We need a quadcopter that drives bears out of orchards. Our own field crews will fly it and our own workshop will build and mend it, about thirty a year. It plays dog barks through a loudspeaker and now and then lets off an approved scare cartridge. It carries three of those, 25 mm thick and 500 mm long with a groove in the plastic base, and a bought radio unit fires them. That unit has to be dead on the ground and whenever the radio link is lost. The barks should still reach 80 dBA at 30 m, and the crew wants to aim the speaker by hand from level to 40° down. The pilot needs a picture that stays level in a 25° bank and swings from straight ahead to straight down, plus lights that tell front from back at dusk.

Plan on 20 minutes in the air, from -10 to 45 °C, in dew and drizzle. Full thrust should be at least 1.5 times the weight, because the valleys are gusty. It takes off from farm tracks, so keep it under 2 m wide with the blades turning. Two people lift it, so 20 kg at most ready to fly. Unloaded, it has to pack by hand into 900 mm wide, 750 long and 900 high in the van. Batteries get swapped in the field without tools. Landings are rough, so allow for 8 g downward.

This is a mid-priced working machine: don't gold-plate it, but don't make it a throwaway either. We're a small metalworking shop and we buy in motors and electronics. There's no money for injection moulds, we don't do composites, and our press brake can't fold deep, narrow channels.

## Design

**1. Start from the weight in the air**

My first mass budget is 14 kg. Adding up the pieces gives about 15.9 kg before cables, so I size the drives for 40 N each in hover: 4 × 40 / 9.81 = 16.3 kg. The load cases are:
- full thrust, 75 N up at each rotor
- a landing at 8 g, where each 1.05 kg drive pulls down with 1.05 × 8 × 9.81 = 82 N, and the two 1.9 kg packs press on the tray with 298 N, which I round up to 310 N

**2. The largest propellers the track allows**

Rotors on a 1,350 mm diagonal stand 955 mm apart. With 762 mm propellers the aircraft is 955 + 762 = 1,717 mm wide over the blades and leaves 193 mm between discs.
- 914 mm propellers with the same gap come to 2 × 914 + 193 = 2,021 mm, which is too wide.
- 610 mm propellers need about a quarter more hover power, since ideal power goes with 1/diameter. That costs about 4 of the 20 minutes.

Each propeller sits directly on an outrunner motor with no gearbox. Hover takes 1.5 N m at 2,300 rpm against 1.9 N m rated. Full thrust takes 2.8 N m at 3,200 rpm, above the rating but under the 3.6 N m peak, so it is for seconds only. The motor is bought complete, so its own shaft and bearings must carry the 75 N of thrust. Hold the make to that when you order.

Two 22.2 V, 16 Ah packs in series hold 44.4 × 16 = 710 Wh. At an estimated 1,750 W, 20 minutes uses 82% of that.

**3. Arms that fold down**

Neighbouring hinges are 318 mm apart, but an arm reaches about 495 mm past its hinge. Arms folded sideways would cross, so they fold down beside the legs.

The arm is a 30 × 1 mm tube in 6061. Its stiffness at the rotor is about 34 N/mm, which with 1.05 kg gives 29 Hz, or about 28 Hz with its own mass. Hover is 38 Hz. A 35 × 1 mm tube would be stronger but would rise to about 36 Hz, almost on the hover speed.

**4. A fold without play**

A second cross pin could lock the hinge. With 0.2 mm of play, 20 mm from the first pin, it would let the rotor nod 0.2 × 450 / 20 = 4.5 mm. I use a union nut, M40 × 1.5, that draws the two faces together. Hand tight at 4 N m, it pulls with about 630 N. It comes off in six turns and slides 34 mm along the arm.

The hinge pin lies 10 mm below the arm's axis, so thrust presses the faces shut. Disc springs and linings drag with about 4 N m. A level drive bears down with 1.05 × 9.81 × 0.45 = 4.6 N m, so a released arm sinks and does not drop.

**5. Two plates instead of one**

Each arm root sits in two ring clamps, 52 mm apart, between a 2 mm and a 1.5 mm plate of 7075. In a hard landing the outer clamp takes 82 × 570 / 52 = 900 N. A single plate would have to bend under that. Two plates 50 mm apart work in tension and compression, and the electronics fit between them.

**6. Legs that clear the speaker**

Legs under the motors would swing in under the body as the arms fold, and run into each other. The legs therefore start at the body and lean out 21° to a 743 mm track. The battery tray ties them together at 550 mm.

The struts are 660 mm long. With 600 mm, the speaker's mouth would stand only 42 mm off the ground at full tilt, and nobody can raise it in flight. The longer struts give it 98 mm. In an 8 g landing they yield an estimated 21 mm and the foam on the skids up to 7, which leaves 98 − 28 = 70 mm for stones and ridges.

With the skids free to slide, an 8 g landing puts 320 N on each foot, 202 mm outside the tray clamp: 64.5 N m. On an 18 × 1 mm tube (215 mm³) that is 300 MPa. 6061 yields at about 275 MPa and would stay bent, so the struts are 7075, which yields at about 500. They are clamped everywhere and have no holes.

**7. A folded horn**

The sound runs forward through a tube, back inside a reflector and forward again, about 520 mm in all. The whole horn with its driver is 257 mm long. A straight horn of the same path would be over 560 mm and would need taller legs. Two screws on each side clamp it on rubber pads, and slots stop it at level and at 45° down.

**8. Cartridges held by the base**

Three 28 mm tubes on the right legs hold the cartridges. A sprung pin drops into the groove in each base, so nothing hard bears on the card. They point forward, nearly half a metre below the propellers. The flight controller feeds the firing unit's enable input only in flight and with a live link.

**9. Camera and wiring**

Two direct-drive servos give ±30° of roll and 0 to 90° of tilt. About 0.12 kg standing 14 mm above the roll axis asks for at most 0.12 × 9.81 × 0.014 = 0.016 N m. The tilt servo's overhang to one side adds about 0.01, and the sum is still under the 0.04 rated. Rubber bobbins isolate the camera.

Arm wires run inside the tubes and pass above the hinge pin through nylon liners. A 125 A fuse links the packs, against 101 A at full thrust and an estimated 114 A when the packs sag. Red lamps in the front pods and green in the rear show the heading.

**10. Thirty a year without injection moulds**
- Canopy and lower shell: ASA, vacuum-formed with 2° of draft, then routed.
- Plates, tray and box: laser-cut aluminium, bent where needed. The horn bracket is two halves, because one deep stirrup won't go in the brake.
- Clamps, pods and sockets: milled 6061. Arm roots and union nuts: turned first.
- Arms, struts and skids: sawn drawn tube.
- Horn, rack blocks, tees and nose: sintered PA12, where milling would be slow.
- Bought: complete motors, blades, controllers, packs, servos, speaker driver, firing unit, connectors. Windings and magnets alone would leave the workshop 4 × 30 = 120 motors a year to build, though you buy yours in. The make is still to be chosen. The model counts on the torques and speeds of section 2, about 560 g, four M4 holes on a 38 mm circle below and four M3 on 26 mm above. Another weight or other holes may alter arms, pods and hubs, so choose the make before you cut any of them.

**11. Assembly and service**
1. Fit saddles, brackets and electronics to the lower plate.
2. Screw each motor to its pod, and build the arm on the bench.
3. Add the lower shell, leg sockets and nose.
4. Lay in the arms, close the clamps, add the upper plate and plug in through its opening.
5. Clamp in the struts, then the tray with its box, the side units, horn, rack and skids.
6. Fit the canopy, propellers and packs. Load cartridges last.

To change packs, pull the two plugs under the belly, open the straps, lift each pack 12 mm and draw it back. Four screws free the canopy. Empty the rack before folding the front right arm.

**12. Check against the brief**
- 20 minutes: to be tested. A pessimistic estimate of 2,660 W in hover would leave about 13 from the same 82% of the packs. If the test falls short, it needs larger packs and a tray to suit, within the 4 kg or so that the weight limit leaves. Test at -10 °C too, where packs give less.
- Thrust: 300 / 160 = 1.9 times the weight by calculation; to be tested on a stand.
- Under 2 m wide: met, 1,717 mm. From corner to corner it is 1,350 + 762 = 2,112 mm, so it has to stand square to the track.
- 20 kg: met on estimate, 15.9 kg plus cables, though over my own 14 kg budget. Weigh the first one.
- Packed size: met, about 780 × 650 × 868 mm, with the player's wire aerials tied up.
- Packing and pack changes by hand: met. Nuts, blades, catches, plugs and straps all work without tools.
- 8 g landing: the struts hold by calculation. At the folds, 37 N m exceeds what the nut's preload keeps shut, so the nut itself carries the rest. Nut, hinge pin, tray and tees must be worked out for 8 g before release. To be tested.
- 80 dBA at 30 m: to be tested. An estimated 115 dBA at 1 m would give 85.
- Speaker aim: range met, 0 to 45°. Whether it turns by hand without easing its screws is to be tested; if not, they must become hand knobs. At full tilt the mouth is 98 mm off the ground, and about 70 mm in an 8 g landing by calculation. A higher stone or ridge, or a landing on one foot, could still break the horn, so make rough trial landings at full tilt before release. If they call for still longer struts, the van leaves 900 − 868 = 32 mm of height, and longer struts bend harder.
- Camera: met, ±30° of roll and 0 to 90° of tilt.
- Lights: front and rear differ in colour; how well they show at dusk is to be tested.
- Three cartridges: met for thickness, 28 − 2 × 1.2 = 25.6 mm bores for 25 mm. The catch needs the groove 10 mm from the end, so measure a cartridge before you drill the tubes or have the breech block made.
- Firing lockout: to be tested with lamps in place of cartridges.
- Temperature, dew and drizzle: to be tested. The motors are open for cooling.
- Price: not costed. Get quotes for the bought parts before release.

Two more weak spots stay open. The arms pass their resonance near 1,700 rpm on every run-up, so confirm it with a tap test. If it lies nearer to the hover speed, the tube's size must change. The packs sit 15 mm left and 10 mm back to balance rack and horn, yet the centre of mass is still an estimated 12 mm to the right. Each right-hand motor then hovers on 40 × (1 + 12/477) = 41 N, within its rating. Check the balance on the first one, and if it is further out, shift the packs to the left, with new strap slots in the tray.

design.py (build123d, millimetres) builds the pieces and their assembly, and ends with product, the parts list, where each made piece names the folder of its shop programs. Its other words: bodies: what moves as one, the first standing still; joins: how the copies of a body hold; joints: a tree, each at 0 in the pose drawn; stops: copies that meet at the end of a range; cables: drawn only; order: each copy with the way it comes from, and how far; show: about six seconds of the product at work; yearly: how many are made in a year; spec: the ratings, loads, sizes and flows of such a product; drives: what moves each axis; balances: it walks, flies, swims or balances. Part 1 of 4:

FILE: design.py
"""Bear-deterrent quadcopter with a horn loudspeaker and a cartridge rack. x forward, y left, z up."""
from functools import cache
from math import acos, asin, atan, atan2, copysign, cos, degrees, hypot, pi, radians, sin, sqrt, tan

from build123d import *


# ---------------------------------------------------------------- standard sizes
PITCH = {2.5: 0.45, 3: 0.5, 4: 0.7, 5: 0.8, 6: 1.0}
CLEAR = {2.5: 2.9, 3: 3.4, 4: 4.5, 5: 5.5, 6: 6.6}
CAP_HEAD = {2.5: 4.5, 3: 5.5, 4: 7, 5: 8.5}  # ISO 4762
BUTTON_HEAD = {3: 5.7, 4: 7.6, 5: 9.5, 6: 10.5}  # ISO 7380
LOCK_NUT = {3: (5.5, 2.4, 4), 4: (7, 3.2, 5)}  # ISO 10511: across flats, hexagon, height
WASHER = {4: (4.3, 9, 0.8), 6: (6.4, 12, 1.6)}  # ISO 7089
WAVE_WASHER = (8.4, 16, 0.5)  # DIN 137 M8, 1.6 high when free; drawn flat
CLINCH_HOLE, CLINCH_BODY = {3: 4.2, 4: 5.4}, {3: (6.3, 1.5), 4: (7.9, 2)}  # self-clinching nuts and standoffs
M3_DEPTH, M4_DEPTH, SPOT_D = 7.5, 9.2, 8  # blind threads, and spot faces
PRINT_PLAY, LEAD_IN, PIN_GRIP, TUBE_PLAY = 0.2, 0.5, 0.02, 0.15
PINCH_W = 12  # the lugs of nylon clamps, between two washers
LEAD_D, GROMMET_GRIP, GROMMET_HOLE = 3.5, 0.2, 14

# ---------------------------------------------------------------- layout
ROTOR_R, ARM_Z = 675, 686
ARM_ANGLES = (-45, 45, 135, 225)  # front right, front left, rear left, rear right
SPINS = (1, -1, 1, -1)  # anticlockwise from above is positive
CORNERS = ((1, -1), (1, 1), (-1, 1), (-1, -1))

# ---------------------------------------------------------------- shell
SHELL_X, SHELL_Y, SHELL_WALL, SHELL_CORNER, DRAFT = 190, 152, 1.5, 15, tan(radians(2))
SHELL_PLAN = ((SHELL_X, 50), (172, 94), (114, SHELL_Y), (62, SHELL_Y), (34, 144))
SKIRT_Z, RIM_Z, BELLY_Z, BELLY_SPACER = 660, 676, 637.5, 19
RIM_INSET = (RIM_Z - SKIRT_Z) * DRAFT + SHELL_WALL + 0.9  # the lower shell rises inside the canopy's skirt
# Height, and inset from the widest outline, from the open edge to the closed end. The roof above 733 is faceted
CANOPY_ROWS = ((SKIRT_Z, 0), (716, (716 - SKIRT_Z) * DRAFT), (722, 3.5), (728, 8), (733, 15), (748, 52), (764, 100))
BELLY_ROWS = ((RIM_Z, RIM_INSET), (655, RIM_INSET + (RIM_Z - 655) * DRAFT), (648, 5), (642.5, 9.5), (639, 15.5), (BELLY_Z, 23))
SHELL_SCREW_X, SHELL_SCREW_Z, SHELL_HOLE = 96, 668, 7
SHELL_BUSH, SHELL_BUSH_FLANGE = (6, 4.9), (10, 1)  # the screws tighten on these, and the shells are free to grow
SCREW_INSET = RIM_INSET + (RIM_Z - SHELL_SCREW_Z) * DRAFT
ARM_NOTCH, END_NOTCH, WHIP_NOTCH, PLUG_WINDOW, WINDOW_CORNER = 36, 29, 13, (20, 35), 5.2
BAY_L, BAY_INSET, BAY_CORNER = 204, 6, 8  # the belly is open over legs and packs
BELLY_SCREWS = [(sx * 138, sy * 68) for sx, sy in CORNERS]
PAYLOAD_LEAD = (-10, -112)

# ---------------------------------------------------------------- centre frame
PLATE_T, UPPER_T, DECK_H, PLATE_INSET = 2, 1.5, 50, 6
DECK_Z = ARM_Z - DECK_H / 2
FLOOR_Z, ROOF_Z = DECK_Z - PLATE_T, DECK_Z + DECK_H + UPPER_T
CLAMP_RADII, CLAMP_W, CLAMP_T, CLAMP_GAP, CLAMP_SCREW = (105, 157), 58, 8, 1, 24
CLAMP_SHOULDER, CROWN_HALF, CROWN_SCREW, DOWEL_D, DOWEL_L, DOWEL_PLAY = 11.5, 17, 12, 4, 10, 0.1
CLAMP_H, CLAMP_THREAD = (DECK_H - CLAMP_GAP) / 2, 10
STANDOFFS, STANDOFF_D = [(sx * 168, sy * 26) for sx, sy in CORNERS], 7
BRACKET_L, BRACKET_W, BRACKET_H, BRACKET_SCREW = 20, 12, 14, 6.5
BRACKET_Y = round(SHELL_Y - RIM_INSET - (RIM_Z - DECK_Z) * DRAFT - SHELL_WALL - BRACKET_W / 2, 1)
HATCH, COVER, COVER_T = (136, 114), (152, 142), 0.8
COVER_SCREWS = [(sx * 40, sy * 64) for sx, sy in CORNERS]
BOARD_L, BOARD_W, BOARD_CORNER, BOARD_T, BOARD_LIFT = 130, 110, 14, 1.6, 8
BOARD_TOP = DECK_Z + BOARD_LIFT + BOARD_T
BOARD_SCREWS = [(sx * 58, sy * 33) for sx, sy in CORNERS]
MOTOR_SOCKETS, XT60, XT60_PITCH = [(sx * 36, sy * 42) for sx, sy in CORNERS], (15.6, 8.2, 20), 7.2
BOARD_TERMINALS = [(-53, 11), (-53, -11)]  # plus, minus
BOARD_OUTLETS, XT30, XT30_PITCH = [(57, -12), (57, 12)], (10.2, 5.2, 14), 5
BATTERY_SOCKETS, QS8, QS8_PITCH, QS8_SCREW, PLUG_GRIP = [(-140, -28), (-140, 28)], (15, 30), 15, 22, 0.04
QS8_BACK, QS8_MOUTH, QS8_NOSE, QS8_PLUG_L, EAR_T = 9, -24, 12, 24, 3  # from the deck; the whole plug stands below the belly
FUSE, FUSE_X, FUSE_PITCH, FUSE_SCREW = (18, 44, 14), -100, 30, 27
CONTROLLER, DAMPER_T = (64, 42, 16), 3
CONVERTER, CONVERTERS = (52, 34, 16), [(116, -22), (116, 22)]
RADIO, RADIOS = (54, 32, 14), [(0, -82), (0, 82)]

# ---------------------------------------------------------------- arm and fold; x runs outward from the hinge face
HINGE_R, ROOT_END_R, COLLAR_R = 225, 96, 190
ROOT_D, ROOT_BORE, COLLAR_D, SPIGOT_D, SPIGOT_L = 34, 31, 42, 38, 24
# The sleeve is a greased union nut: it screws on the root and draws the knuckle's head against it, with 630 N at 4 N m
SLEEVE_THREAD_D, SLEEVE_PITCH, SLEEVE_THREAD, ROOT_THREAD = 40, 1.5, (-18.5, -7), (-19, -9.5)
SLEEVE_D, SLEEVE_NOSE_D, SLEEVE_XS, SLEEVE_TAPER, SLEEVE_TRAVEL, SLEEVE_PLAY = 44, 41, (-23.5, 18), 10, 34, 0.25
SLEEVE_BORE, FLUTES, FLUTE_D, FLUTE_DEPTH, FLUTE_L = 38.4, 12, 6, 0.8, 29
RING_GROOVE_D, RING_GROOVE_W, O_RING = 37.8, 2.4, (37.5, 1.5)
RING_X = ROOT_THREAD[0] - RING_GROOVE_W / 2
# The hinge drags with about 4 N m: disc springs press the tongue between two linings with 1.2 kN
PIN_DROP, PIN_D, PIN_L, PIN_THREAD_L, PIN_HEAD, PIN_FIT, PIN_PLAY = 10, 6, 12, 9.5, (10, 4.5), 0.05, 0.2  # ISO 7379
LUG_R, TONGUE_W, LINING_T, PRESSURE_T, DISC_SPRING, DISC_STACK_H, HINGE_PLAY = 8, 6, 0.5, 1, (12.5, 0.7), 3, 0.2
PIN_Y = TONGUE_W / 2 + LINING_T + PRESSURE_T + DISC_STACK_H
FORK_YS = (-TONGUE_W / 2 - LINING_T, PIN_Y + HINGE_PLAY)
NOTCH_DEPTH, NOTCH_TOP, NOTCH_CORNER = SPIGOT_D / 2 - PIN_DROP + 0.3, 1.5, 3.2
FORK_CENTRE = (NOTCH_DEPTH - LUG_R, 0.5 - PIN_DROP)  # off the pin, so that the knuckle seats on the lugs too, and leaves them as it folds
WAY, WAY_RISE, WAY_L, LINER_T, LINER_SET_BACK = (24, 14), 6.5, 12, 1, 0.3  # an XT60 plug passes the liners
KNUCKLE_L, KNUCKLE_HEAD_L, KNUCKLE_TAIL_D, TUBE_SEAT_X = 60, 14, 35, WAY_L
ARM_KEY_X = SLEEVE_XS[1] + SLEEVE_TRAVEL + BUTTON_HEAD[3] / 2  # two short screws pin the bonded tube and stop the sleeve
TUBE_D, TUBE_WALL, BOND = 30, 1, 0.25  # the arm's first mode, 28 Hz, lies a quarter under the speed of hover

# ---------------------------------------------------------------- drive pod; its origin is where rotor and arm axes cross
POD_D, POD_HALF, POD_SPLIT_Z, POD_WALL, POD_CEILING, POD_EDGE = 74, 18.5, -12, 2, 3, 3
POD_NECK_X, POD_END_X, POD_SEAT_X, POD_WAY_D, POD_CORNER = -68, -115, -72, 20, 5.2
POD_LUG_Y, POD_LUG_HALF, POD_LUG_END_X, POD_PINCH = -28, 7, -89, [(-109, -23.5), (-96, -23.5)]
SLIT_W, SLIT_SAW_D, POD_SLIT_END = 1.5, 50, (-90, -38)
POD_KEY_X, POD_KEY_HOLE = -82, 3.1  # a screw whose tip clocks the pod on the tube
POD_SCREWS = [(17.5, -25), (17.5, 25), (-44, -21.5), (-44, 21.5)]
POD_COVER_FLOOR, POD_COVER_EDGE, POD_COVER_BORE = 2, 4, (6.2, 3.2)
POD_DRAIN, POD_DRAIN_D = (24, 0), 2.5
LAMP_W, LAMP_TOP_Z, LENS_W, LENS_R = 30, 3, 36, 46
LAMP_BOARD, LAMP_BOARD_X, LAMP_PAD = (26, 11), 35, 10
LAMP_Z = (POD_SPLIT_Z + LAMP_TOP_Z) / 2
ESC, ESC_X = (50, 34, 14), -9
MR60, MR60_PITCH, JST, JST_PITCH = (20.6, 8.4, 30), 6, (6, 4, 12), 2  # the keyed plugs of motor and lamp, mated
PHASE_HOLE, PHASE_BORE, PHASE_SLOT = (-29, 0), 6.5, (10, 23, 2.2)  # the motor's plug passes the slot
TUBE_L = ROTOR_R + POD_SEAT_X - HINGE_R - TUBE_SEAT_X

# ---------------------------------------------------------------- motor
# Bought complete, and drawn as its still and its turning part
PILOT_D, PILOT_H, LIP_D = 30, 1, 21
FLANGE_T, BOSS_D, BOSS_H, STEM_D, STEM_H, LIP_T = 3, 48, 7, 33, 29, 1.5
MOTOR_SCREWS = [(19 * cos(radians(a)), 19 * sin(radians(a))) for a in (45, 135, 225, 315)]  # 4 x M4 on 38
STATOR_D, STATOR_BORE, STATOR_Z, STATOR_H, SLOTS, POLES, AIR_GAP = 65, 30, 11, 18, 36, 42, 0.5
RING_BORE, RING_Z, BELL_TOP, BELL_CHAMFER = 71, 6, 37, 2
BELL_RIM_Z, BELL_RIM_BORE, BELL_PAD_D, BELL_PAD_Z, BELL_WEB_Z, BELL_BOSS_D = 29.5, 67, 35, 30.5, 34, 15.6
VENTS, VENT_R, VENT_W, VENT_ARC = 6, 25, 12, 18
SHAFT_D, SHAFT_PLAY, SHAFT_COLLAR, SHAFT_HEAD_D, SHAFT_HEAD_H = 12, 0.1, (15, 1.2), 17, 2

PROP_R, PROP_PITCH, PIVOT_R, BLADE_ROOT_W, BLADE_ROOT_T, SHIM_D, SHIM_T, WAVE_GAP = 381, 249, 22, 23, 8, 20, 0.5, 0.7
BLADE_GAP = WAVE_GAP + BLADE_ROOT_T + 2 * SHIM_T
# The screw clamps the bush solid; the bush's ends sit in hub and cap and take the blade's pull, and a wave washer sets the friction
PIVOT_D, PIVOT_FIT, PIVOT_BORE, PIVOT_SEAT = 8, 0.02, 5.2, 1.2
PIVOT_L = BLADE_GAP + 2 * PIVOT_SEAT
BLADE_ROWS = ((42, 21, 7), (58, 27, 7), (82, 48, 5.6), (115, 60, 4.6), (170, 58, 3.8), (240, 49, 3), (310, 37, 2.2), (360, 27, 1.6), (PROP_R, 15, 1.2))  # radius, chord, thickness
HUB_D, HUB_END_D, HUB_T, HUB_BOSS, HUB_BOSS_CORNER, HUB_CAP_T = 40, 22, 7.5, (19, 36), 4, 3
HUB_H, HUB_BORE, HUB_REGISTER = HUB_T + BLADE_GAP, 12, SHAFT_HEAD_H + 0.5
BLADE_Z = HUB_H - SHIM_T - BLADE_ROOT_T / 2
HUB_SCREWS = [(sx * 13 * sin(radians(20)), sy * 13 * cos(radians(20))) for sx, sy in CORNERS]  # 4 x M3 on 26
BOSS_REACH = (PIVOT_R - HUB_BOSS[0] / 2 + HUB_BOSS_CORNER, HUB_BOSS[1] / 2 - HUB_BOSS_CORNER)
BLADE_FOLD = round(180 - degrees(atan2(BOSS_REACH[1], BOSS_REACH[0]) + asin((BLADE_ROOT_W / 2 + HUB_BOSS_CORNER) / hypot(*BOSS_REACH))), 1)

# ---------------------------------------------------------------- landing gear; in a leg's frame z runs up the strut and y outward
TRACK, SKID_L, SKID_D, STRUT_D, LEG_WALL, STRUT_X, LEAN = 743, 586, 20, 18, 1, 75, 21
FOOT_D, FOOT_L, FOOT_BORE = 34, 80, SKID_D - 1
SKID_Z, STRUT_L = FOOT_D / 2, 660  # long enough to keep the lowered horn off stones
SOCKET_W, SOCKET_L, SOCKET_SEAT, SOCKET_BARREL, SOCKET_FLANGE, SOCKET_FLANGE_T = 24, 48, 15, 22, 26, 9
SOCKET_SCREWS = [(-7, -20), (7, -20), (0, 4)]
SOCKET_LUG, SOCKET_PINCH = (12, 21), (-16, -40)  # width and reach; y and z of the screw
SOCKET_SLIT_END = (2 - (SLIT_SAW_D + STRUT_D) / 2, -30)  # y and z of the saw's centre
TEE_D, TEE_L, TEE_NECK_D, TEE_H, TEE_LUG, TEE_SCREW = 28, 40, 26, 52, (44, PINCH_W, 14), (16.5, 43)
TEE_FLAT = 12.5  # the seats of the bolt through tee and skid
TEE_SEAT = (FLOOR_Z - SKID_Z) / cos(radians(LEAN)) - SOCKET_SEAT - STRUT_L
GRIP_W, GRIP_H, GRIP_T, GRIP_GAP, GRIP_SCREW = 38, 12, 14, 0.8, 14
SADDLE_T, SADDLE_SCREW_Z = 22, 7  # the tapped halves that are screwed to the side plates beforehand
SHELF_REACH, SHELF_T, SHELF_SCREWS = 26, 7, [(-7, -21), (7, -21)]  # the level top of a tray bracket

# ---------------------------------------------------------------- tray, packs and payload box
TRAY_Z, TRAY_HALF, TRAY_T, TRAY_BEND, TRAY_GRIP_Z = 550, 156, 2, 2, 542  # the tray ties the legs in its own plane
TRAY_RIB_H, TRAY_FLANGE_Y, TRAY_FLANGE = 14, TRAY_HALF + 3, (104, 24)
TRAY_WINDOW, TRAY_WINDOW_PITCH = (36, 54), (54, 76)
CLIP_AT, CLIP_ANGLE, CLIP_W, CLIP_T, CLIP_REACH = (8, -11), -35, 8, 0.8, 10  # on the right flange
PACK, PAD_T, STRAP_XS, STRAP_W, STRAP_T = (193, 77, 66), 2, (-50, 50), 20, 1.5
PACK_X, PACK_Y = -10, 15  # the packs lie off centre to balance horn and rack
PACK_STOP = (150, 11, 8)  # foam on the tray's upturned ends holds the packs fore and aft
TRAY_RIB_X = PACK[0] / 2 + PACK_STOP[2]
BOX_Z, BOX_HALF, BOX_T, BOX_REAR_X, BOX_FRONT_X, BOX_FLANGE_X, BOX_FLANGE_Y = 464, 98, 1.2, -88, 122, 96, 116
BOX_TOP, BOX_SIDE_TOP, BOX_TONGUE = TRAY_Z - TRAY_T, 540, (134, 84)
BOX_SCREWS = [(x, s * 109) for x in (-70, 80) for s in (-1, 1)]
BOX_VENTS, BOX_VENT, BOX_VENT_Z = range(-50, 51, 20), (5, 40), 502
BOX_SOCKETS = [(108, -68), (88, -68), (-50, 62), (-70, 62)]  # feed, firing unit, horn, player
M8_HOLE, M8_COLLAR, M8_BACK, M8_NOSE, M8_PLUG = 8.2, (11, 3), 9, 6, (10, 28)  # IEC 61076-2-104
GUARD_X, GUARD_BACK_X, GUARD_TOP, GUARD_BEND, GUARD_T = 137, 102, 631, 12, 0.8
GUARD_SCREWS = [(111, 478), (111, 526)]
AMPLIFIER, AMPLIFIER_X = (110, 70, 32), -20
AMPLIFIER_SCREWS = [(AMPLIFIER_X + sx * 48, sy * 28) for sx, sy in CORNERS]

# ---------------------------------------------------------------- horn; its z runs from the pivot to the mouth
HORN_PIVOT, HORN_DOWN, HORN_RANGE, HORN_WALL = (56, 0, 302), 30, 45, 1.5
HORN_ROWS = ((-20, 42, 42, 2), (32, 55, 54, 2.1), (85, 73, 67, 2.4), (138, 94, 82, 2.8), (191, 117, 97, 3.2))  # z, half width, half height, fullness
THROAT_Z, THROAT_T, HORN_BOSS_Y, HORN_BOSS_D, HORN_LOCK_R = HORN_ROWS[0][0], 4, 58, 18, 22
FRICTION_T, FRICTION_SQUEEZE = 2, 0.3
SOUND_TUBE, REFLECTOR_Z, REFLECTOR_TIP, REFLECTOR_DS = (150, 22, 30), 12, 186, (72, 54)
HORN_RIBS, HORN_RIB_T, HORN_RIB_Z = 3, 2, 28  # they centre the reflector's mouth
DRIVER_D, DRIVER_H, HORN_CAP_L = 70, 36, 46
HORN_SEAM, HORN_SEAM_W, REFLECTOR_DIMPLE = (11, 51, 51, 2.05), 3, (20, 2)
HORN_SPIGOT, HORN_KEY = (79.2, 9), 3  # a ring that centres the driver inside it and the cap outside it
CAP_SEAL, CAP_SEAL_Z, CAP_SEAL_ROOT, THROAT_SEAL, SEAL_GROOVE = (77, 2), THROAT_Z - 3.5, 77.4, (26, 2), (2.8, 1.5)
DRIVER_SCREWS = [(28 * cos(radians(a)), 28 * sin(radians(a))) for a in (0, 120, 240)]
HORN_LEAD, HORN_LEAD_HOLE = (-22, 0), 6
STIRRUP_W, STIRRUP_T = 38, 3
STIRRUP_FOOT, STIRRUP_SCREW = (70, 20), (28, 44)
STIRRUP_HALF = HORN_BOSS_Y + FRICTION_T - FRICTION_SQUEEZE
LOCK_ANGLE = radians(HORN_RANGE / 2)
HORN_LOCK = (-HORN_LOCK_R * cos(LOCK_ANGLE), -HORN_LOCK_R * sin(LOCK_ANGLE))  # x and z in the horn

# ---------------------------------------------------------------- rack and side units; in the rack's frame z runs up the struts and y inboard
RACK_Z, RACK_RISE = 165, 4
HOLDER_D, HOLDER_WALL, HOLDER_L, RING_D = 28, 1.2, 215, 34
HOLDERS = ((-90, -26, 0), (-90, -26, 56), (-103, 26, 56))  # rear end, y, z. The third lies behind the first
BREECH_XS, MUZZLE_XS, MUZZLE_SCREW_X = (-109, -55), (52, 104), 70
RACK_SLEEVE, RACK_PINCH, RACK_BOSS = (28, -38, 74), (18, 28), 21
RACK_WEB_Y, RACK_WEB_T = 3, 2.5
BREECH_WEB = [(-109, 45), (-109, -2), (-92, -32), (-60, -32), (-48, -14), (-1, -14), (-1, 12), (-70, 12), (-70, 45)]  # x and z
MUZZLE_WEB = [(1, 12), (1, -14), (36, -20), (58, -36), (96, -36), (104, -20), (104, 45), (80, 45), (80, 12)]
CARTRIDGE, CARTRIDGE_POINT_D = ((24.8, 468), (16, 502)), 9  # diameter of body and tip, and how far from the base each ends
# A sprung pin drops into a groove in the cartridge's moulded base, and nothing hard bears on its card tube
CATCH_X, CATCH_D, CATCH_STROKE, CATCH_THREAD_L, CATCH_NECK, CATCH_KNOB, CARTRIDGE_GROOVE = 10, 4, 4, 6, (10, 5), (14, 8), (20, 5)
CONTACT_D, CONTACT_L, CONTACT_NOSE = 8, 6, (5, 1.5)
BOOT_D, BOOT_ON, BOOT_LIP, BOOT_GRIP = 32, 7, 4, 0.6
SIDE_T, FIRING_Z, FIRING_PLATE, FIRING_UNIT, UNIT_SCREW = 2, 328, (192, 60), (110, 36, 64), 28
PLAYER_Z, PLAYER_X, PLAYER, PLAYER_PLATE = 352, 0, (84, 30, 64), (-38, 96, 44)

# ---------------------------------------------------------------- nose camera and tail
NOSE_XS, NOSE_W, NOSE_ZS, NOSE_WALL = (191, 243), 52, (612, 686), 2.5
TONGUE_X, TONGUE_WIDTH, TONGUE_H, TONGUE_SCREW_X, TONGUE_SCREW_Y, TONGUE_WAY = 152, 28, 12, (160, 174), 9, 7
POST_XS, POST_SCREWS = (170, 184), [(177, -8), (177, 8)]  # from the tongue to the upper plate
BOOM_X, BOOM_Z, BOOM_W, BOOM_CORNER, BOOM_END_T, BOOM_OUTLET_X = 268, 630, 28, 5.5, 3.5, 252
BOBBIN_D, BOBBIN_L, BOBBIN_STUD, BOBBIN_SOCKET = 8, 8, 6, 3.5  # the gimbal rocks on them at 17 Hz, under half the speed of hover
BOBBINS = [(8 * sx, 8 * sy) for sx, sy in CORNERS]
ROLL_D, ROLL_L, ROLL_FLANGE_T, ROLL_RANGE = 32, 22, 5, 30
YOKE_X = BOOM_X + BOBBIN_L + ROLL_L
TILT_AXIS, YOKE_HALF, YOKE_H, YOKE_T = (326, 0, 644), 23, 26, 2.5
YOKE_SCREWS, YOKE_HOLE, YOKE_FOOT_D = [(-7, 0), (7, 0)], 10, 28
SERVO_D, SERVO_L, SERVO_SHAFT, SERVO_LUG_T, SERVO_SCREWS = 26, 30, 6, 3, [(-17.5, -4.5), (-17.5, 4.5)]
HOUSING_D, HOUSING_W, CAMERA, STUB_D = 40, 44, 22, 8
SERVO_FLAT, SET_SCREW_Y, SET_SCREW_L = 2, -16.5, 16
MAST_X, MAST_D, MAST_ZS, MAST_FOOT_D, MAST_FOOT_TOP = -222, 16, (730, 838), 26, 756
DISC_D, DISC_Z, DISC_H, CUP_Z, CUP_INLET_Z = 62, 852, 16, 826, 841.5
WHIP_Y, WHIP_Z, WHIP_ELBOW_X, WHIP_L, WHIP_SPLAYS = 42, SHELL_SCREW_Z, -231, 105, (-38, 58)

UP, DOWN = (0, 0, 1), (0, 0, -1)
STAND, HANG = (Align.CENTER, Align.CENTER, Align.MIN), (Align.CENTER, Align.CENTER, Align.MAX)


# ================================================================ places
def at(point, way=UP, across=None):
    """A place whose z points along way."""
    return Plane(origin=point, z_dir=way, x_dir=across).location


def strut_y(z):
    return TRACK / 2 - (z - SKID_Z) * tan(radians(LEAN))


def leg(x, side, z):
    """The frame on a strut's axis at height z."""
    return Pos(x, side * strut_y(z), z) * Rot(0, 0, 90 - 90 * side) * Rot(LEAN, 0, 0)


ARMS = [Rot(0, 0, a) * Pos(0, 0, ARM_Z) for a in ARM_ANGLES]
HINGES = [arm * Pos(HINGE_R, 0, 0) for arm in ARMS]
PODS = [arm * Pos(ROTOR_R, 0, 0) for arm in ARMS]
MOTORS = [pod * Pos(0, 0, POD_HALF) for pod in PODS]
BELLS = [motor * Rot(0, 0, 90) for motor in MOTORS]
HUBS = [bell * Pos(0, 0, BELL_TOP) for bell in BELLS]
PIVOTS = [hub * Rot(0, 0, a) * Pos(PIVOT_R, 0, 0) for hub in HUBS for a in (0, 180)]
CLAMPS = [arm * Pos(r, 0, 0) for arm in ARMS for r in CLAMP_RADII]
CLAMP_HOLES = [tuple((c * Pos(0, s * CLAMP_SCREW, 0)).position)[:2] for c in CLAMPS for s in (-1, 1)]
CROWN_HOLES = [tuple((c * Pos(0, s * CROWN_SCREW, 0)).position)[:2] for c in CLAMPS for s in (-1, 1)]
BRACKETS = [Pos(sx * SHELL_SCREW_X, sy * BRACKET_Y, DECK_Z) * Rot(0, 0, 90 - 90 * sy) for sx, sy in CORNERS]
BRACKET_HOLES = [(sx * SHELL_SCREW_X + s * BRACKET_SCREW, sy * BRACKET_Y) for sx, sy in CORNERS for s in (-1, 1)]
SOCKETS = [leg(sx * STRUT_X, sy, FLOOR_Z) for sx, sy in CORNERS]
SOCKET_HOLES = [(sx * STRUT_X + x, sy * (strut_y(FLOOR_Z) + y)) for sx, sy in CORNERS for x, y in SOCKET_SCREWS]
PLUG_HOLES = [(x, y + s * QS8_SCREW) for x, y in BATTERY_SOCKETS for s in (-1, 1)]
FUSE_HOLES = [(FUSE_X, s * FUSE_SCREW) for s in (-1, 1)]
TONGUE_HOLES = [(TONGUE_SCREW_X[0], s * TONGUE_SCREW_Y) for s in (-1, 1)]
MAST_HOLES = [(-x, s * TONGUE_SCREW_Y) for x, s in zip(TONGUE_SCREW_X, (1, -1))]
STIRRUP_HOLES = [(HORN_PIVOT[0] + sx * STIRRUP_SCREW[0], sy * STIRRUP_SCREW[1]) for sx, sy in CORNERS]
TEES = [leg(sx * STRUT_X, sy, SKID_Z) for sx, sy in CORNERS]
TRAY_GRIPS = [leg(sx * STRUT_X, sy, TRAY_GRIP_Z) for sx, sy in CORNERS]
TRAY_HOLES = [(sx * STRUT_X + x, sy * (strut_y(TRAY_GRIP_Z) + y)) for sx, sy in CORNERS for x, y in SHELF_SCREWS]
CLIP = Pos(0, -TRAY_FLANGE_Y, TRAY_Z - TRAY_T / 2) * Rot(90 - LEAN, 0, 0) * Pos(*CLIP_AT, TRAY_T / 2) * Rot(0, 0, CLIP_ANGLE)
SIDE_GRIPS = [leg(STRUT_X, -1, FIRING_Z), leg(-STRUT_X, -1, FIRING_Z), leg(STRUT_X, 1, PLAYER_Z)]
FIRING = leg(0, -1, FIRING_Z) * Pos(0, -GRIP_H, 0) * Rot(90, 0, 0)
RADIO_SIDE = leg(0, 1, PLAYER_Z) * Pos(0, -GRIP_H, 0) * Rot(90, 0, 0)
HORN = Pos(HORN_PIVOT) * Rot(0, 90 + HORN_DOWN, 0)
RACK = Pos(0, -strut_y(RACK_Z), RACK_Z) * Rot(-LEAN, 0, 0) * Rot(0, -RACK_RISE, 0)
TILT = Pos(TILT_AXIS)
ROLL = at((BOOM_X + BOBBIN_L, 0, BOOM_Z), (1, 0, 0), (0, 1, 0))
ESC_PLACE = Pos(ESC_X, 0, POD_COVER_FLOOR - POD_HALF)  # in the pod; its two sockets lie on top of it
PHASE_SOCKET = at((-11, -11, ESC[2] + MR60[1] / 2), (1, 0, 0), (0, 1, 0))
LAMP_SOCKET = at((11, 5, ESC[2] + JST[1] / 2), (-1, 0, 0), (0, 1, 0))
JACKS = [at((SCREW_INSET - SHELL_X, s * WHIP_Y, WHIP_Z), (-DRAFT, 0, 1), (1, 0, DRAFT)) for s in (-1, 1)]


def rack_strut(sx):
    """Where a strut passes through the rack, in the rack's frame."""
    return Rot(0, RACK_RISE, 0) * Pos(sx * STRUT_X, 0, sx * STRUT_X * tan(radians(RACK_RISE)))


def rack_bosses(breech):
    """The faces that take the catches at the breech, or the holders' screws at the muzzle."""
    return [at((end + CATCH_X if breech else MUZZLE_SCREW_X, y + copysign(RACK_BOSS, y), z), (0, y, 0)) for end, y, z in HOLDERS]


# ================================================================ features and sketches
def rod(point, way, d, length, mode=Mode.ADD):
    add(Solid.make_cylinder(d / 2, length, Plane(origin=point, z_dir=way)), mode=mode)


def drill(point, way, d, depth):
    rod(point, way, d, depth, Mode.SUBTRACT)


def seat(point, way, d, depth):
    """A bore that something is pushed into, with its lead-in."""
    drill(point, way, d, depth)
    add(Solid.make_cone(d / 2 + LEAD_IN, d / 2, LEAD_IN, Plane(origin=point, z_dir=way)), mode=Mode.SUBTRACT)


def block(xs, ys, zs, mode=Mode.ADD):
    low = Vector(min(xs), min(ys), min(zs))
    add(Solid.make_box(*(Vector(max(xs), max(ys), max(zs)) - low), Plane(origin=low)), mode=mode)


def tap_drill_depth(d, depth):
    return depth + 3 * PITCH[d]


def tap(point, way, d, depth):
    """A blind tapped hole, with the core hole and the drill's point beyond it."""
    core, deep = d - PITCH[d], tap_drill_depth(d, depth)
    drill(point, way, d, depth)
    drill(point, way, core, deep)
    tip = Plane(origin=Vector(point) + Vector(way) * deep, z_dir=way)
    add(Solid.make_cone(core / 2, 0, core / 2 / tan(radians(59)), tip), mode=Mode.SUBTRACT)


def circles(points, d):
    with Locations(*points):
        Circle(d / 2, mode=Mode.SUBTRACT)


def outline(points, plane=Plane.XZ):
    with BuildSketch(plane) as sketch:
        with BuildLine():
            Polyline(*points, close=True)
        make_face()
    return sketch.sketch


def rounded(points, radii, plane=Plane.XY):
    """A polygon with a radius at each corner; 0 leaves the corner sharp."""
    with BuildSketch(plane) as sketch:
        add(outline(points, Plane.XY))
        for point, r in zip(points, radii):
            if r:
                fillet(sketch.vertices().sort_by_distance((*point, 0))[0], r)
    return sketch.sketch


def bent_strip(points, t, r, plane):
    """The section of a sheet of thickness t that follows a middle line, bent to the inside radius r."""
    line = [Vector(*p) for p in points]
    ways = [(b - a).normalized() for a, b in zip(line, line[1:])]
    lefts = [Vector(-w.Y, w.X) for w in ways]
    mitres = [lefts[0], *((a + b) / (1 + a.dot(b)) for a, b in zip(lefts, lefts[1:])), lefts[-1]]
    turns = [a.cross(b).Z for a, b in zip(ways, ways[1:])]
    sides = [[tuple(p + m * (s * t / 2))[:2] for p, m in zip(line, mitres)] for s in (1, -1)]
    radii = [[0, *(r if s * turn > 0 else r + t for turn in turns), 0] for s in (1, -1)]
    return rounded(sides[0] + sides[1][::-1], radii[0] + radii[1][::-1], plane)


def smooth_loop(points, plane):
    return Face(Wire([Edge.make_spline([plane.from_local_coords(p) for p in points], periodic=True, parameters=list(range(len(points) + 1)))]))


def make_tube(d, wall, length):
    with BuildPart() as part:
        with BuildSketch():
            Circle(d / 2)
            Circle(d / 2 - wall, mode=Mode.SUBTRACT)
        extrude(amount=length)
    return part.part


def make_case(size, corner=3, edge=1, holes=()):
    """A bought, cased module that stands on z = 0; holes are its tapped ones, from below."""
    with BuildPart() as part:
        with BuildSketch():
            RectangleRounded(*size[:2], corner)
        extrude(amount=size[2])
        if edge:
            fillet(part.edges().group_by(Axis.Z)[-1], edge)
        for x, y, d, depth in holes:
            drill((x, y, 0), UP, d, depth)
    return part.part


# ================================================================ shell
def shell_plan(inset, z=0, wall=0):
    quarter = [(x * (1 - inset / SHELL_X), y * (1 - inset / SHELL_Y)) for x, y in SHELL_PLAN]
    half = quarter + [(-x, y) for x, y in reversed(quarter)]
    with BuildSketch(Plane.XY.offset(z)) as sketch:
        Polygon(*half, *[(-x, -y) for x, y in half], align=None)
        fillet(sketch.vertices(), SHELL_CORNER * (1 - inset / SHELL_Y))
        if wall:
            offset(amount=-wall)
    return sketch.sketch


def shell_skin(rows, wall=0):
    """The solid inside the rows; with a wall, the room that this leaves."""
    line = [*(Vector(inset, z) for z, inset in rows), Vector(SHELL_Y, rows[-1][0])]
    side = copysign(1, rows[-1][0] - rows[0][0])
    inward = [Vector((b - a).Y, -(b - a).X).normalized() * side for a, b in zip(line, line[1:])]
    moved = [line[0] + Vector(wall, 0), *(p + (a + b) * (wall / (1 + a.dot(b))) for p, a, b in zip(line[1:], inward, inward[1:]))]
    with BuildPart() as part:
        loft([shell_plan(p.X, q.Y, q.X - p.X) for p, q in zip(line, moved)], ruled=True, clean=False)
    return part.part


def arm_holes():
    for arm in ARMS:
        rod((arm * Pos(COLLAR_R + 5, 0, 0)).position, (arm * Pos(-1, 0, 0)).position - arm.position, ARM_NOTCH, 20, Mode.SUBTRACT)


def shell_screw_holes():
    for sx, sy in CORNERS:
        drill((sx * SHELL_SCREW_X, sy * SHELL_Y, SHELL_SCREW_Z), (0, -sy, 0), SHELL_HOLE, 8)


def bay_plan():
    with BuildSketch() as sketch:
        add(shell_plan(BAY_INSET))
        Rectangle(BAY_L, 2 * SHELL_Y, mode=Mode.INTERSECT)
        ends = sketch.vertices().group_by(Axis.X)
        fillet(ends[0] + ends[-1], BAY_CORNER)
    return sketch.sketch


def make_lower_shell():
    with BuildPart() as part:
        add(shell_skin(BELLY_ROWS), clean=False)
        add(shell_skin(BELLY_ROWS, SHELL_WALL), mode=Mode.SUBTRACT, clean=False)
        arm_holes()
        shell_screw_holes()
        block((TONGUE_X + 20, SHELL_X), (-END_NOTCH / 2, END_NOTCH / 2), (DECK_Z - 0.5, RIM_Z), Mode.SUBTRACT)
        for s in (-1, 1):
            drill((-SHELL_X, s * WHIP_Y, WHIP_Z), (1, 0, 0), CLEAR[6], 8)
        # The bay, and windows for the battery plugs
        with BuildSketch(Plane.XY.offset(BELLY_Z)):
            add(bay_plan())
            with Locations(*BATTERY_SOCKETS):
                RectangleRounded(*PLUG_WINDOW, WINDOW_CORNER)
            with Locations(*BELLY_SCREWS):
                Circle(CLEAR[4] / 2)
        extrude(amount=RIM_Z - BELLY_Z, mode=Mode.SUBTRACT)
    return part.part


def canopy_notches():
    """Slots that open downward, so that the canopy lifts off: heading, place across it, width and top."""
    return [*((a, 0, ARM_NOTCH, ARM_Z) for a in ARM_ANGLES), (0, 0, END_NOTCH, RIM_Z + 0.5), (180, 0, END_NOTCH, ROOF_Z + TONGUE_H + 0.5),
            *((180, s * WHIP_Y, WHIP_NOTCH, WHIP_Z + WHIP_NOTCH / 2) for s in (-1, 1))]


def make_canopy():
    with BuildPart() as part:
        add(shell_skin(CANOPY_ROWS), clean=False)
        add(shell_skin(CANOPY_ROWS, SHELL_WALL), mode=Mode.SUBTRACT, clean=False)
        arm_holes()
        shell_screw_holes()
        for heading, across, width, top in canopy_notches():
            with Locations(Rot(0, 0, heading) * Pos(SHELL_X - 4, across, SKIRT_Z)):
                Box(20, width, top - SKIRT_Z, align=STAND, mode=Mode.SUBTRACT)
    return part.part


def make_shell_bush():
    with BuildPart() as part:
        rod((0, 0, 0), UP, *SHELL_BUSH)
        rod((0, 0, SHELL_BUSH[1]), UP, *SHELL_BUSH_FLANGE)
        Hole(WASHER[4][0] / 2)
    return part.part


# ================================================================ centre frame
def make_lower_plate():
    with BuildPart() as part:
        with BuildSketch():
            add(shell_plan(PLATE_INSET))
            circles(CLAMP_HOLES + SOCKET_HOLES, CLEAR[4])
            circles(BRACKET_HOLES + STANDOFFS + BELLY_SCREWS + PLUG_HOLES + FUSE_HOLES, CLEAR[3])
            circles(BOARD_SCREWS, CLINCH_HOLE[3])
            circles(TONGUE_HOLES, CLINCH_HOLE[4])
            circles([PAYLOAD_LEAD], GROMMET_HOLE)
            with Locations(*BATTERY_SOCKETS):
                RectangleRounded(QS8[0] + 3, QS8[1] + 2.5, 2, mode=Mode.SUBTRACT)
        extrude(amount=PLATE_T)
    return part.part


def make_upper_plate():
    with BuildPart() as part:
        with BuildSketch():
            add(shell_plan(PLATE_INSET))
            RectangleRounded(*HATCH, 20, mode=Mode.SUBTRACT)
            with Locations((0, -102), (0, 102)):
                RectangleRounded(84, 50, 15, mode=Mode.SUBTRACT)
            with Locations((-120, 0), (120, 0)):
                RectangleRounded(50, 76, 15, mode=Mode.SUBTRACT)
            circles(CROWN_HOLES + STANDOFFS + POST_SCREWS, CLEAR[3])
            circles(COVER_SCREWS, CLINCH_HOLE[3])
            circles(MAST_HOLES, CLINCH_HOLE[4])
        extrude(amount=UPPER_T)
    return part.part


def make_avionics_cover():
    with BuildPart() as part:
        with BuildSketch():
            RectangleRounded(*COVER, 22)
            circles(COVER_SCREWS, CLEAR[3])
            with GridLocations(16, 0, 7, 1):
                SlotOverall(60, 6, rotation=90, mode=Mode.SUBTRACT)
        extrude(amount=COVER_T)
    return part.part


def clamp_section(corners, radii):
    """Half a ring clamp from the corners of one side, with the arm's axis at the origin."""
    with BuildSketch(Plane.YZ) as sketch:
        add(rounded(corners + [(-y, z) for y, z in reversed(corners)], radii + radii[::-1]))
        Circle(ROOT_D / 2, mode=Mode.SUBTRACT)
    return sketch.sketch


def make_clamp_cap():
    corners = [(CLAMP_W / 2, CLAMP_GAP / 2), (CLAMP_W / 2, CLAMP_SHOULDER), (CROWN_HALF, CLAMP_SHOULDER), (CROWN_HALF, DECK_H / 2)]
    with BuildPart() as part:
        extrude(clamp_section(corners, [1, 1, 3.2, 1]), amount=CLAMP_T / 2, both=True)
        for s in (-1, 1):
            drill((0, s * CLAMP_SCREW, 0), UP, CLEAR[4], CLAMP_SHOULDER)
            tap((0, s * CROWN_SCREW, DECK_H / 2), DOWN, 3, M3_DEPTH)
    return part.part


def make_clamp_saddle():
    with BuildPart() as part:
        extrude(clamp_section([(CLAMP_W / 2, CLAMP_GAP / 2), (CLAMP_W / 2, DECK_H / 2)], [1, 1]), amount=CLAMP_T / 2, both=True)
        for s in (-1, 1):
            drill((0, s * CLAMP_SCREW, CLAMP_GAP / 2), UP, 4 - PITCH[4], CLAMP_H)
            drill((0, s * CLAMP_SCREW, CLAMP_GAP / 2), UP, 4, CLAMP_THREAD)
            drill((0, s * CLAMP_SCREW, DECK_H / 2), DOWN, 4, CLAMP_THREAD)
        drill((0, 0, 0), UP, DOWEL_D - PIN_GRIP, DECK_H / 2)
    return part.part


def make_standoff():
    with BuildPart() as part:
        Cylinder(STANDOFF_D / 2, DECK_H, align=STAND)
        tap((0, 0, 0), UP, 3, M3_DEPTH)
        tap((0, 0, DECK_H), DOWN, 3, M3_DEPTH)
    return part.part


def make_shell_bracket():
    with BuildPart() as part:
        with BuildSketch():
            RectangleRounded(BRACKET_L, BRACKET_W, 2)
        extrude(amount=BRACKET_H)
        for s in (-1, 1):
            tap((s * BRACKET_SCREW, 0, 0), UP, 3, M3_DEPTH)
        drill((0, BRACKET_W / 2, SHELL_SCREW_Z - DECK_Z), (0, -1, 0), 4, BRACKET_W)
    return part.part


def board_corners():
    x, y, c = BOARD_L / 2, BOARD_W / 2, BOARD_CORNER
    return [(x, c - y), (x, y - c), (x - c, y), (c - x, y), (-x, y - c), (-x, c - y), (c - x, -y), (x - c, -y)]


def make_distribution_board():
    with BuildPart() as part:
        with BuildSketch():
            Polygon(*board_corners(), align=None)
            circles(BOARD_SCREWS, 3.2)
            circles(BOARD_TERMINALS, 4.4)
            circles([(x + s * XT60_PITCH / 2, y) for x, y in MOTOR_SOCKETS for s in (-1, 1)], 4.5)
            circles([(x, y + s * XT30_PITCH / 2) for x, y in BOARD_OUTLETS for s in (-1, 1)], 2.7)
        extrude(amount=BOARD_T)
    return part.part


def make_spacer(length):
    with BuildPart() as part:
        with BuildSketch():
            RegularPolygon(2.75, 6, major_radius=False)
        extrude(amount=length)
        drill((0, 0, 0), UP, 3, M3_DEPTH)
        drill((0, 0, length), DOWN, 3, M3_DEPTH)
    return part.part


def keyed_section(length, width, z):
    """The outline of a plug: the corners at its minus pole are cut off, so that it goes in one way only."""
    x, y, c = length / 2, width / 2, width / 3
    return outline([(x, -y), (x, y), (c - x, y), (-x, y - c), (-x, c - y), (c - x, -y)], Plane.XY.offset(z))


def make_board_socket(length, width, height):
    with BuildPart() as part:
        extrude(keyed_section(length, width, 0), amount=0.4 * height)
        extrude(keyed_section(length - 2 + PLUG_GRIP, width - 2 + PLUG_GRIP, 0.4 * height), amount=0.35 * height)
    return part.part


def make_board_plug(length, width, height):
    with BuildPart() as part:
        extrude(keyed_section(length, width, 0.4 * height), amount=0.6 * height)
        extrude(keyed_section(length - 2, width - 2, 0.4 * height), amount=0.35 * height, mode=Mode.SUBTRACT)
    return part.part


def make_battery_socket():
    with BuildPart() as part:  # QS8, panel mount; it opens downward
        with BuildSketch():
            SlotOverall(2 * QS8_SCREW + 9, QS8[0] + 5)
            circles([(-QS8_SCREW, 0), (QS8_SCREW, 0)], CLEAR[3])
        extrude(amount=EAR_T)
        extrude(keyed_section(QS8[1] + 1, QS8[0] + 1, QS8_MOUTH), amount=QS8_BACK - QS8_MOUTH)
        extrude(keyed_section(QS8[1] - 2, QS8[0] - 2, QS8_MOUTH), amount=QS8_NOSE, mode=Mode.SUBTRACT)
    return part.part


def make_battery_plug():
    with BuildPart() as part:  # QS8-S, anti-spark
        extrude(keyed_section(QS8[1] - 2 + PLUG_GRIP, QS8[0] - 2 + PLUG_GRIP, QS8_MOUTH), amount=QS8_NOSE)
        extrude(keyed_section(QS8[1], QS8[0], QS8_MOUTH - QS8_PLUG_L), amount=QS8_PLUG_L)
    return part.part


def make_main_fuse():
    with BuildPart() as part:
        add(make_case(FUSE))
        with BuildSketch():
            SlotCenterToCenter(2 * FUSE_SCREW, 9, rotation=90)
            circles([(0, -FUSE_SCREW), (0, FUSE_SCREW)], CLEAR[3])
        extrude(amount=EAR_T)
    return part.part


def make_flight_controller():
    with BuildPart() as part:
        add(make_case(CONTROLLER, 4, 1.5))
        for s in (-1, 1):  # the rows of signal sockets
            block((s * (CONTROLLER[0] / 2 - 4), s * CONTROLLER[0]), (-15, 15), (7, 13), Mode.SUBTRACT)
            block((-12, 12), (s * (CONTROLLER[1] / 2 - 4), s * CONTROLLER[1]), (7, 13), Mode.SUBTRACT)
    return part.part


def make_damping_pad():
    return make_case((CONTROLLER[0] - 6, CONTROLLER[1] - 6, DAMPER_T), edge=0)


# ================================================================ arm
def lug_section(x, z):
    """A hinge lug seen along the pin: round about x and z, and straight back to the hinge face."""
    with BuildSketch(Plane.XZ) as sketch:
        with Locations((x, z)):
            Circle(LUG_R)
            if x:
                Rectangle(x, 2 * LUG_R, align=(Align.MAX, Align.CENTER))
    return sketch.sketch


def way_section(inset=0):
    """The way of the harness through the hinge face."""
    with BuildSketch(Plane.YZ) as sketch:
        with Locations((0, WAY_RISE)):
            SlotOverall(WAY[0] - 2 * inset, WAY[1] - 2 * inset)
    return sketch.sketch


def root_profile():
    """x and radius along the outside of the arm root."""
    end, collar, r, crest, first = ROOT_END_R - HINGE_R, COLLAR_R - HINGE_R, SPIGOT_D / 2, SLEEVE_THREAD_D / 2, ROOT_THREAD[1]
    return [(end, ROOT_D / 2 - 0.5), (end + 0.5, ROOT_D / 2), (collar, ROOT_D / 2), (collar, COLLAR_D / 2 - 1), (collar + 1, COLLAR_D / 2),
            (-SPIGOT_L, COLLAR_D / 2), (-SPIGOT_L, crest), (first - (crest - r), crest), (first, r), (NOTCH_DEPTH, r)]

def make_arm_root():
    end, pin = ROOT_END_R - HINGE_R, (0, PIN_Y, -PIN_DROP)
    with BuildPart() as part:  # M40 x 1.5
        revolve(outline([(end, 0), *root_profile()[:-1], (0, SPIGOT_D / 2), (0, 0)], Plane.XY), Axis.X)
        # The fork: one lug guides the head of the hinge pin, the other takes its shoulder and thread
        with BuildPart():
            extrude(lug_section(*FORK_CENTRE), amount=SPIGOT_D / 2, both=True)
            rod((0, 0, 0), (1, 0, 0), SPIGOT_D, NOTCH_DEPTH + 1, Mode.INTERSECT)
        block((-NOTCH_DEPTH, NOTCH_DEPTH + 1), FORK_YS, (-SPIGOT_D, WAY_RISE), Mode.SUBTRACT)
        drill(pin, (0, 1, 0), PIN_HEAD[0] + PIN_FIT, SPIGOT_D)
        drill(pin, (0, -1, 0), PIN_D + PIN_FIT, PIN_L)
        drill(pin, (0, -1, 0), 5, SPIGOT_D)
        drill((CLAMP_RADII[1] - HINGE_R, 0, 0), DOWN, DOWEL_D + DOWEL_PLAY, ROOT_D)
        # The way of the harness, and the groove of the O-ring
        seat((end, 0, 0), (1, 0, 0), ROOT_BORE, -end - WAY_L)
        extrude(way_section(), amount=WAY_L, dir=(-1, 0, 0), mode=Mode.SUBTRACT)
        a, b = RING_X - RING_GROOVE_W / 2, RING_X + RING_GROOVE_W / 2
        revolve(outline([(a, RING_GROOVE_D / 2), (b, RING_GROOVE_D / 2), (b, SPIGOT_D), (a, SPIGOT_D)], Plane.XY), Axis.X, mode=Mode.SUBTRACT)
    return part.part


def knuckle_profile():
    r, tail = SPIGOT_D / 2, KNUCKLE_TAIL_D / 2
    return [(-LUG_R, r), (KNUCKLE_HEAD_L, r), (KNUCKLE_HEAD_L, tail), (KNUCKLE_L - 1, tail), (KNUCKLE_L, tail - 1)]


def make_arm_knuckle():
    half = TONGUE_W / 2
    with BuildPart() as part:
        revolve(outline([(0, 0), (0, SPIGOT_D / 2), *knuckle_profile()[1:], (KNUCKLE_L, 0)], Plane.XY), Axis.X)
        # The tongue, and room for the fork on both sides of it
        with BuildPart():
            extrude(lug_section(0, -PIN_DROP), amount=half, both=True)
            rod((0, 0, 0), (-1, 0, 0), SPIGOT_D, LUG_R + 1, Mode.INTERSECT)
        for s in (-1, 1):
            notch = [(s * half, -SPIGOT_D), (s * SPIGOT_D, -SPIGOT_D), (s * SPIGOT_D, NOTCH_TOP), (s * half, NOTCH_TOP)]
            extrude(rounded(notch, (0, 0, 0, NOTCH_CORNER), Plane.YZ), amount=NOTCH_DEPTH, dir=(1, 0, 0), mode=Mode.SUBTRACT)
        drill((0, -half, -PIN_DROP), (0, 1, 0), PIN_D + PIN_PLAY, TONGUE_W)
        seat((KNUCKLE_L, 0, 0), (-1, 0, 0), TUBE_D + BOND, KNUCKLE_L - TUBE_SEAT_X)
        extrude(way_section(), amount=WAY_L, dir=(1, 0, 0), mode=Mode.SUBTRACT)
        drill((ARM_KEY_X, -SPIGOT_D / 2, 0), (0, 1, 0), 3, SPIGOT_D)
    return part.part


def make_fold_liner():
    with BuildPart() as part:
        extrude(way_section(PRINT_PLAY / 2), amount=WAY_L - 2 * LINER_SET_BACK, dir=(1, 0, 0))
        extrude(way_section(PRINT_PLAY / 2 + LINER_T), amount=WAY_L, dir=(1, 0, 0), mode=Mode.SUBTRACT)
        fillet([edge for end in part.faces().filter_by(Axis.X) for edge in end.inner_wires()[0].edges()], 0.8 * LINER_T)
    return part.part


def make_pressure_plate():
    """Its square end lies against the back of the fork, so that it can't turn."""
    with BuildPart() as part:
        with BuildSketch():
            Circle(LUG_R)
            Rectangle(NOTCH_DEPTH - HINGE_PLAY, 2 * LUG_R, align=(Align.MAX, Align.CENTER))
            circles([(0, 0)], PIN_D + PIN_PLAY)
        extrude(amount=PRESSURE_T)
    return part.part


def make_hinge_springs():
    """Two nested pairs of disc springs, rim to rim, as fitted."""
    bore, rim, pair, half = (PIN_D + PIN_PLAY) / 2, DISC_SPRING[0] / 2, 2 * DISC_SPRING[1], DISC_STACK_H / 2
    lower = [(bore, pair), (bore, 0), (bore + 0.5, 0), (rim, half - pair)]
    with BuildPart() as part:
        revolve(outline([*lower, *[(r, DISC_STACK_H - z) for r, z in reversed(lower)], (rim - 0.5, half)]), Axis.Z)
    return part.part


def make_hinge_pin():
    r, height = PIN_HEAD[0] / 2, PIN_HEAD[1]
    with BuildPart() as part:
        add(socket_screw(5, PIN_L + PIN_THREAD_L, [(r, 0), (r, height - LEAD_IN), (r - LEAD_IN, height)]))
        rod((0, 0, 0), DOWN, PIN_D, PIN_L)
    return part.part


def sleeve_profile():
    (start, end), r = SLEEVE_XS, SLEEVE_D / 2
    return [(start, r - 0.5), (start + 0.5, r), (end - SLEEVE_TAPER, r), (end, SLEEVE_NOSE_D / 2)]


def sleeve_bore():
    """From the nose: the lip behind the knuckle's head, the bore, the thread, and the skirt over the O-ring."""
    (start, end), (first, last), bore, crest = SLEEVE_XS, SLEEVE_THREAD, SLEEVE_BORE / 2, SLEEVE_THREAD_D / 2
    lip, skirt = (KNUCKLE_TAIL_D + SLEEVE_PLAY) / 2, crest + SLEEVE_PLAY / 2
    return [(end, lip), (KNUCKLE_HEAD_L + 0.2, lip), (KNUCKLE_HEAD_L, lip + 0.2), (KNUCKLE_HEAD_L, bore), (last, bore), (last, crest), (first, crest),
            (first, skirt), (start + 1.2, skirt), (start, skirt + LEAD_IN)]


def make_lock_sleeve():
    with BuildPart() as part:  # M40 x 1.5
        revolve(outline(sleeve_profile() + sleeve_bore(), Plane.XY), Axis.X)
        with BuildSketch(Plane.YZ.offset(SLEEVE_XS[1])):
            with PolarLocations(SLEEVE_D / 2 + FLUTE_D / 2 - FLUTE_DEPTH, FLUTES):
                Circle(FLUTE_D / 2)
        extrude(amount=-FLUTE_L, mode=Mode.SUBTRACT)
    return part.part


def make_arm_tube():
    with BuildPart() as part:
        with BuildSketch(Plane.YZ):
            Circle(TUBE_D / 2)
            Circle(TUBE_D / 2 - TUBE_WALL, mode=Mode.SUBTRACT)
        extrude(amount=TUBE_L)
        drill((ARM_KEY_X - TUBE_SEAT_X, -TUBE_D, 0), (0, 1, 0), POD_KEY_HOLE, 2 * TUBE_D)
        drill((TUBE_L + POD_KEY_X - POD_SEAT_X, 0, 0), DOWN, POD_KEY_HOLE, TUBE_D)
    return part.part


# ================================================================ drive pod
def teardrop(inset=0, neck_x=POD_NECK_X):
    """The pod's plan: the motor's circle, drawn out to the collar."""
    r = POD_D / 2 - inset
    angle = atan2(POD_HALF, POD_NECK_X) - acos(POD_D / 2 / hypot(POD_NECK_X, POD_HALF))
    x, y, neck = r * cos(angle), r * sin(angle), (r - neck_x * cos(angle)) / sin(angle)
    with BuildSketch() as sketch:
        with BuildLine():
            Polyline((x, y), (neck_x, neck), (neck_x, -neck), (x, -y))
            ThreePointArc((x, -y), (r, 0), (x, y))
        make_face()
    return sketch.sketch


@cache
def pod_room():
    with BuildSketch() as sketch:
        add(teardrop(POD_WALL, POD_NECK_X + 4))
        for x, y in POD_SCREWS:  # a boss for each screw of the cover
            with Locations(Pos(x, y) * Rot(0, 0, degrees(atan2(y, x if x > 0 else -0.42 * abs(y)))) * Pos(6, 0)):
                SlotCenterToCenter(12, 8, mode=Mode.SUBTRACT)
        offset(amount=-POD_CORNER)
        offset(amount=POD_CORNER)
    return sketch.sketch


def collar_section():
    with BuildSketch(Plane.YZ.offset(POD_END_X)) as sketch:
        Circle(POD_HALF)
        with Locations((POD_LUG_Y / 2, 0)):
            Rectangle(-POD_LUG_Y, 2 * POD_LUG_HALF)
        fillet(sketch.vertices().filter_by(lambda v: POD_LUG_Y < v.X < 0), POD_CORNER)
    return sketch.sketch


def collar_plan():
    corners = [(POD_END_X, POD_LUG_Y), (POD_LUG_END_X, POD_LUG_Y), (POD_LUG_END_X, -POD_HALF), (POD_NECK_X, -POD_HALF), (POD_NECK_X, POD_HALF + 1), (POD_END_X, POD_HALF + 1)]
    return rounded(corners, (0, 3, 6.2, 0, 0, 0))


def phase_slot():
    with BuildSketch(Plane.XY.offset(POD_HALF)) as sketch:
        with Locations(PHASE_HOLE):
            RectangleRounded(*PHASE_SLOT)
    return sketch.sketch


def make_pod():
    ceiling = POD_HALF - POD_CEILING
    with BuildPart() as part:
        extrude(Pos(0, 0, POD_SPLIT_Z) * teardrop(), amount=POD_HALF - POD_SPLIT_Z, dir=UP)
        fillet(part.edges().group_by(Axis.Z)[-1].filter_by(lambda e: e.center().X > POD_NECK_X + 1), POD_EDGE)
        with BuildPart():
            extrude(collar_section(), amount=POD_NECK_X - POD_END_X, dir=(1, 0, 0))
            extrude(collar_plan(), amount=POD_D, both=True, mode=Mode.INTERSECT)
        extrude(Pos(0, 0, ceiling) * pod_room(), amount=ceiling - POD_SPLIT_Z, dir=DOWN, mode=Mode.SUBTRACT)
        block((POD_D / 4, POD_D), (-LAMP_W / 2, LAMP_W / 2), (POD_SPLIT_Z, LAMP_TOP_Z), Mode.SUBTRACT)
        for x, y in POD_SCREWS:
            tap((x, y, POD_SPLIT_Z), UP, 3, M3_DEPTH)
        # The slit collar
        seat((POD_END_X, 0, 0), (1, 0, 0), TUBE_D + TUBE_PLAY, POD_SEAT_X - POD_END_X)
        drill((POD_SEAT_X, 0, 0), (1, 0, 0), POD_WAY_D, 14)
        with BuildSketch():
            with Locations((POD_SLIT_END[0] - 20, POD_SLIT_END[1])):
                SlotCenterToCenter(40, SLIT_SAW_D)
        extrude(amount=SLIT_W / 2, both=True, mode=Mode.SUBTRACT)
        for x, y in POD_PINCH:
            drill((x, y, 0), UP, CLEAR[3], POD_LUG_HALF)
            drill((x, y, 0), DOWN, 3, POD_LUG_HALF)
        drill((POD_KEY_X, 0, 0), DOWN, 3, POD_HALF)
        # The motor's face
        seat((0, 0, POD_HALF), DOWN, PILOT_D, PILOT_H + 0.1)
        for (x, y), d in [((0, 0), LIP_D), *((p, CLEAR[4]) for p in MOTOR_SCREWS)]:
            drill((x, y, POD_HALF), DOWN, d, POD_CEILING)
        extrude(phase_slot(), amount=POD_CEILING, dir=DOWN, mode=Mode.SUBTRACT)
    return part.part


def make_pod_cover():
    with BuildPart() as part:
        extrude(Pos(0, 0, -POD_HALF) * teardrop(0, POD_NECK_X + 0.3), amount=POD_HALF + POD_SPLIT_Z, dir=UP)
        fillet(part.edges().group_by(Axis.Z)[0].filter_by(lambda e: e.center().X > POD_NECK_X + 1), POD_COVER_EDGE)
        extrude(Pos(0, 0, POD_COVER_FLOOR - POD_HALF) * pod_room(), amount=POD_HALF, dir=UP, mode=Mode.SUBTRACT)
        with Locations(*[at((x, y, -POD_HALF), DOWN) for x, y in POD_SCREWS]):
            CounterBoreHole(CLEAR[3] / 2, POD_COVER_BORE[0] / 2, POD_COVER_BORE[1])
        drill((*POD_DRAIN, -POD_HALF), UP, POD_DRAIN_D, POD_COVER_FLOOR)
    return part.part


def make_speed_controller():
    with BuildPart() as part:
        add(make_case(ESC))
        add(PHASE_SOCKET * make_board_socket(*MR60))
        add(LAMP_SOCKET * make_board_socket(*JST))
    return part.part
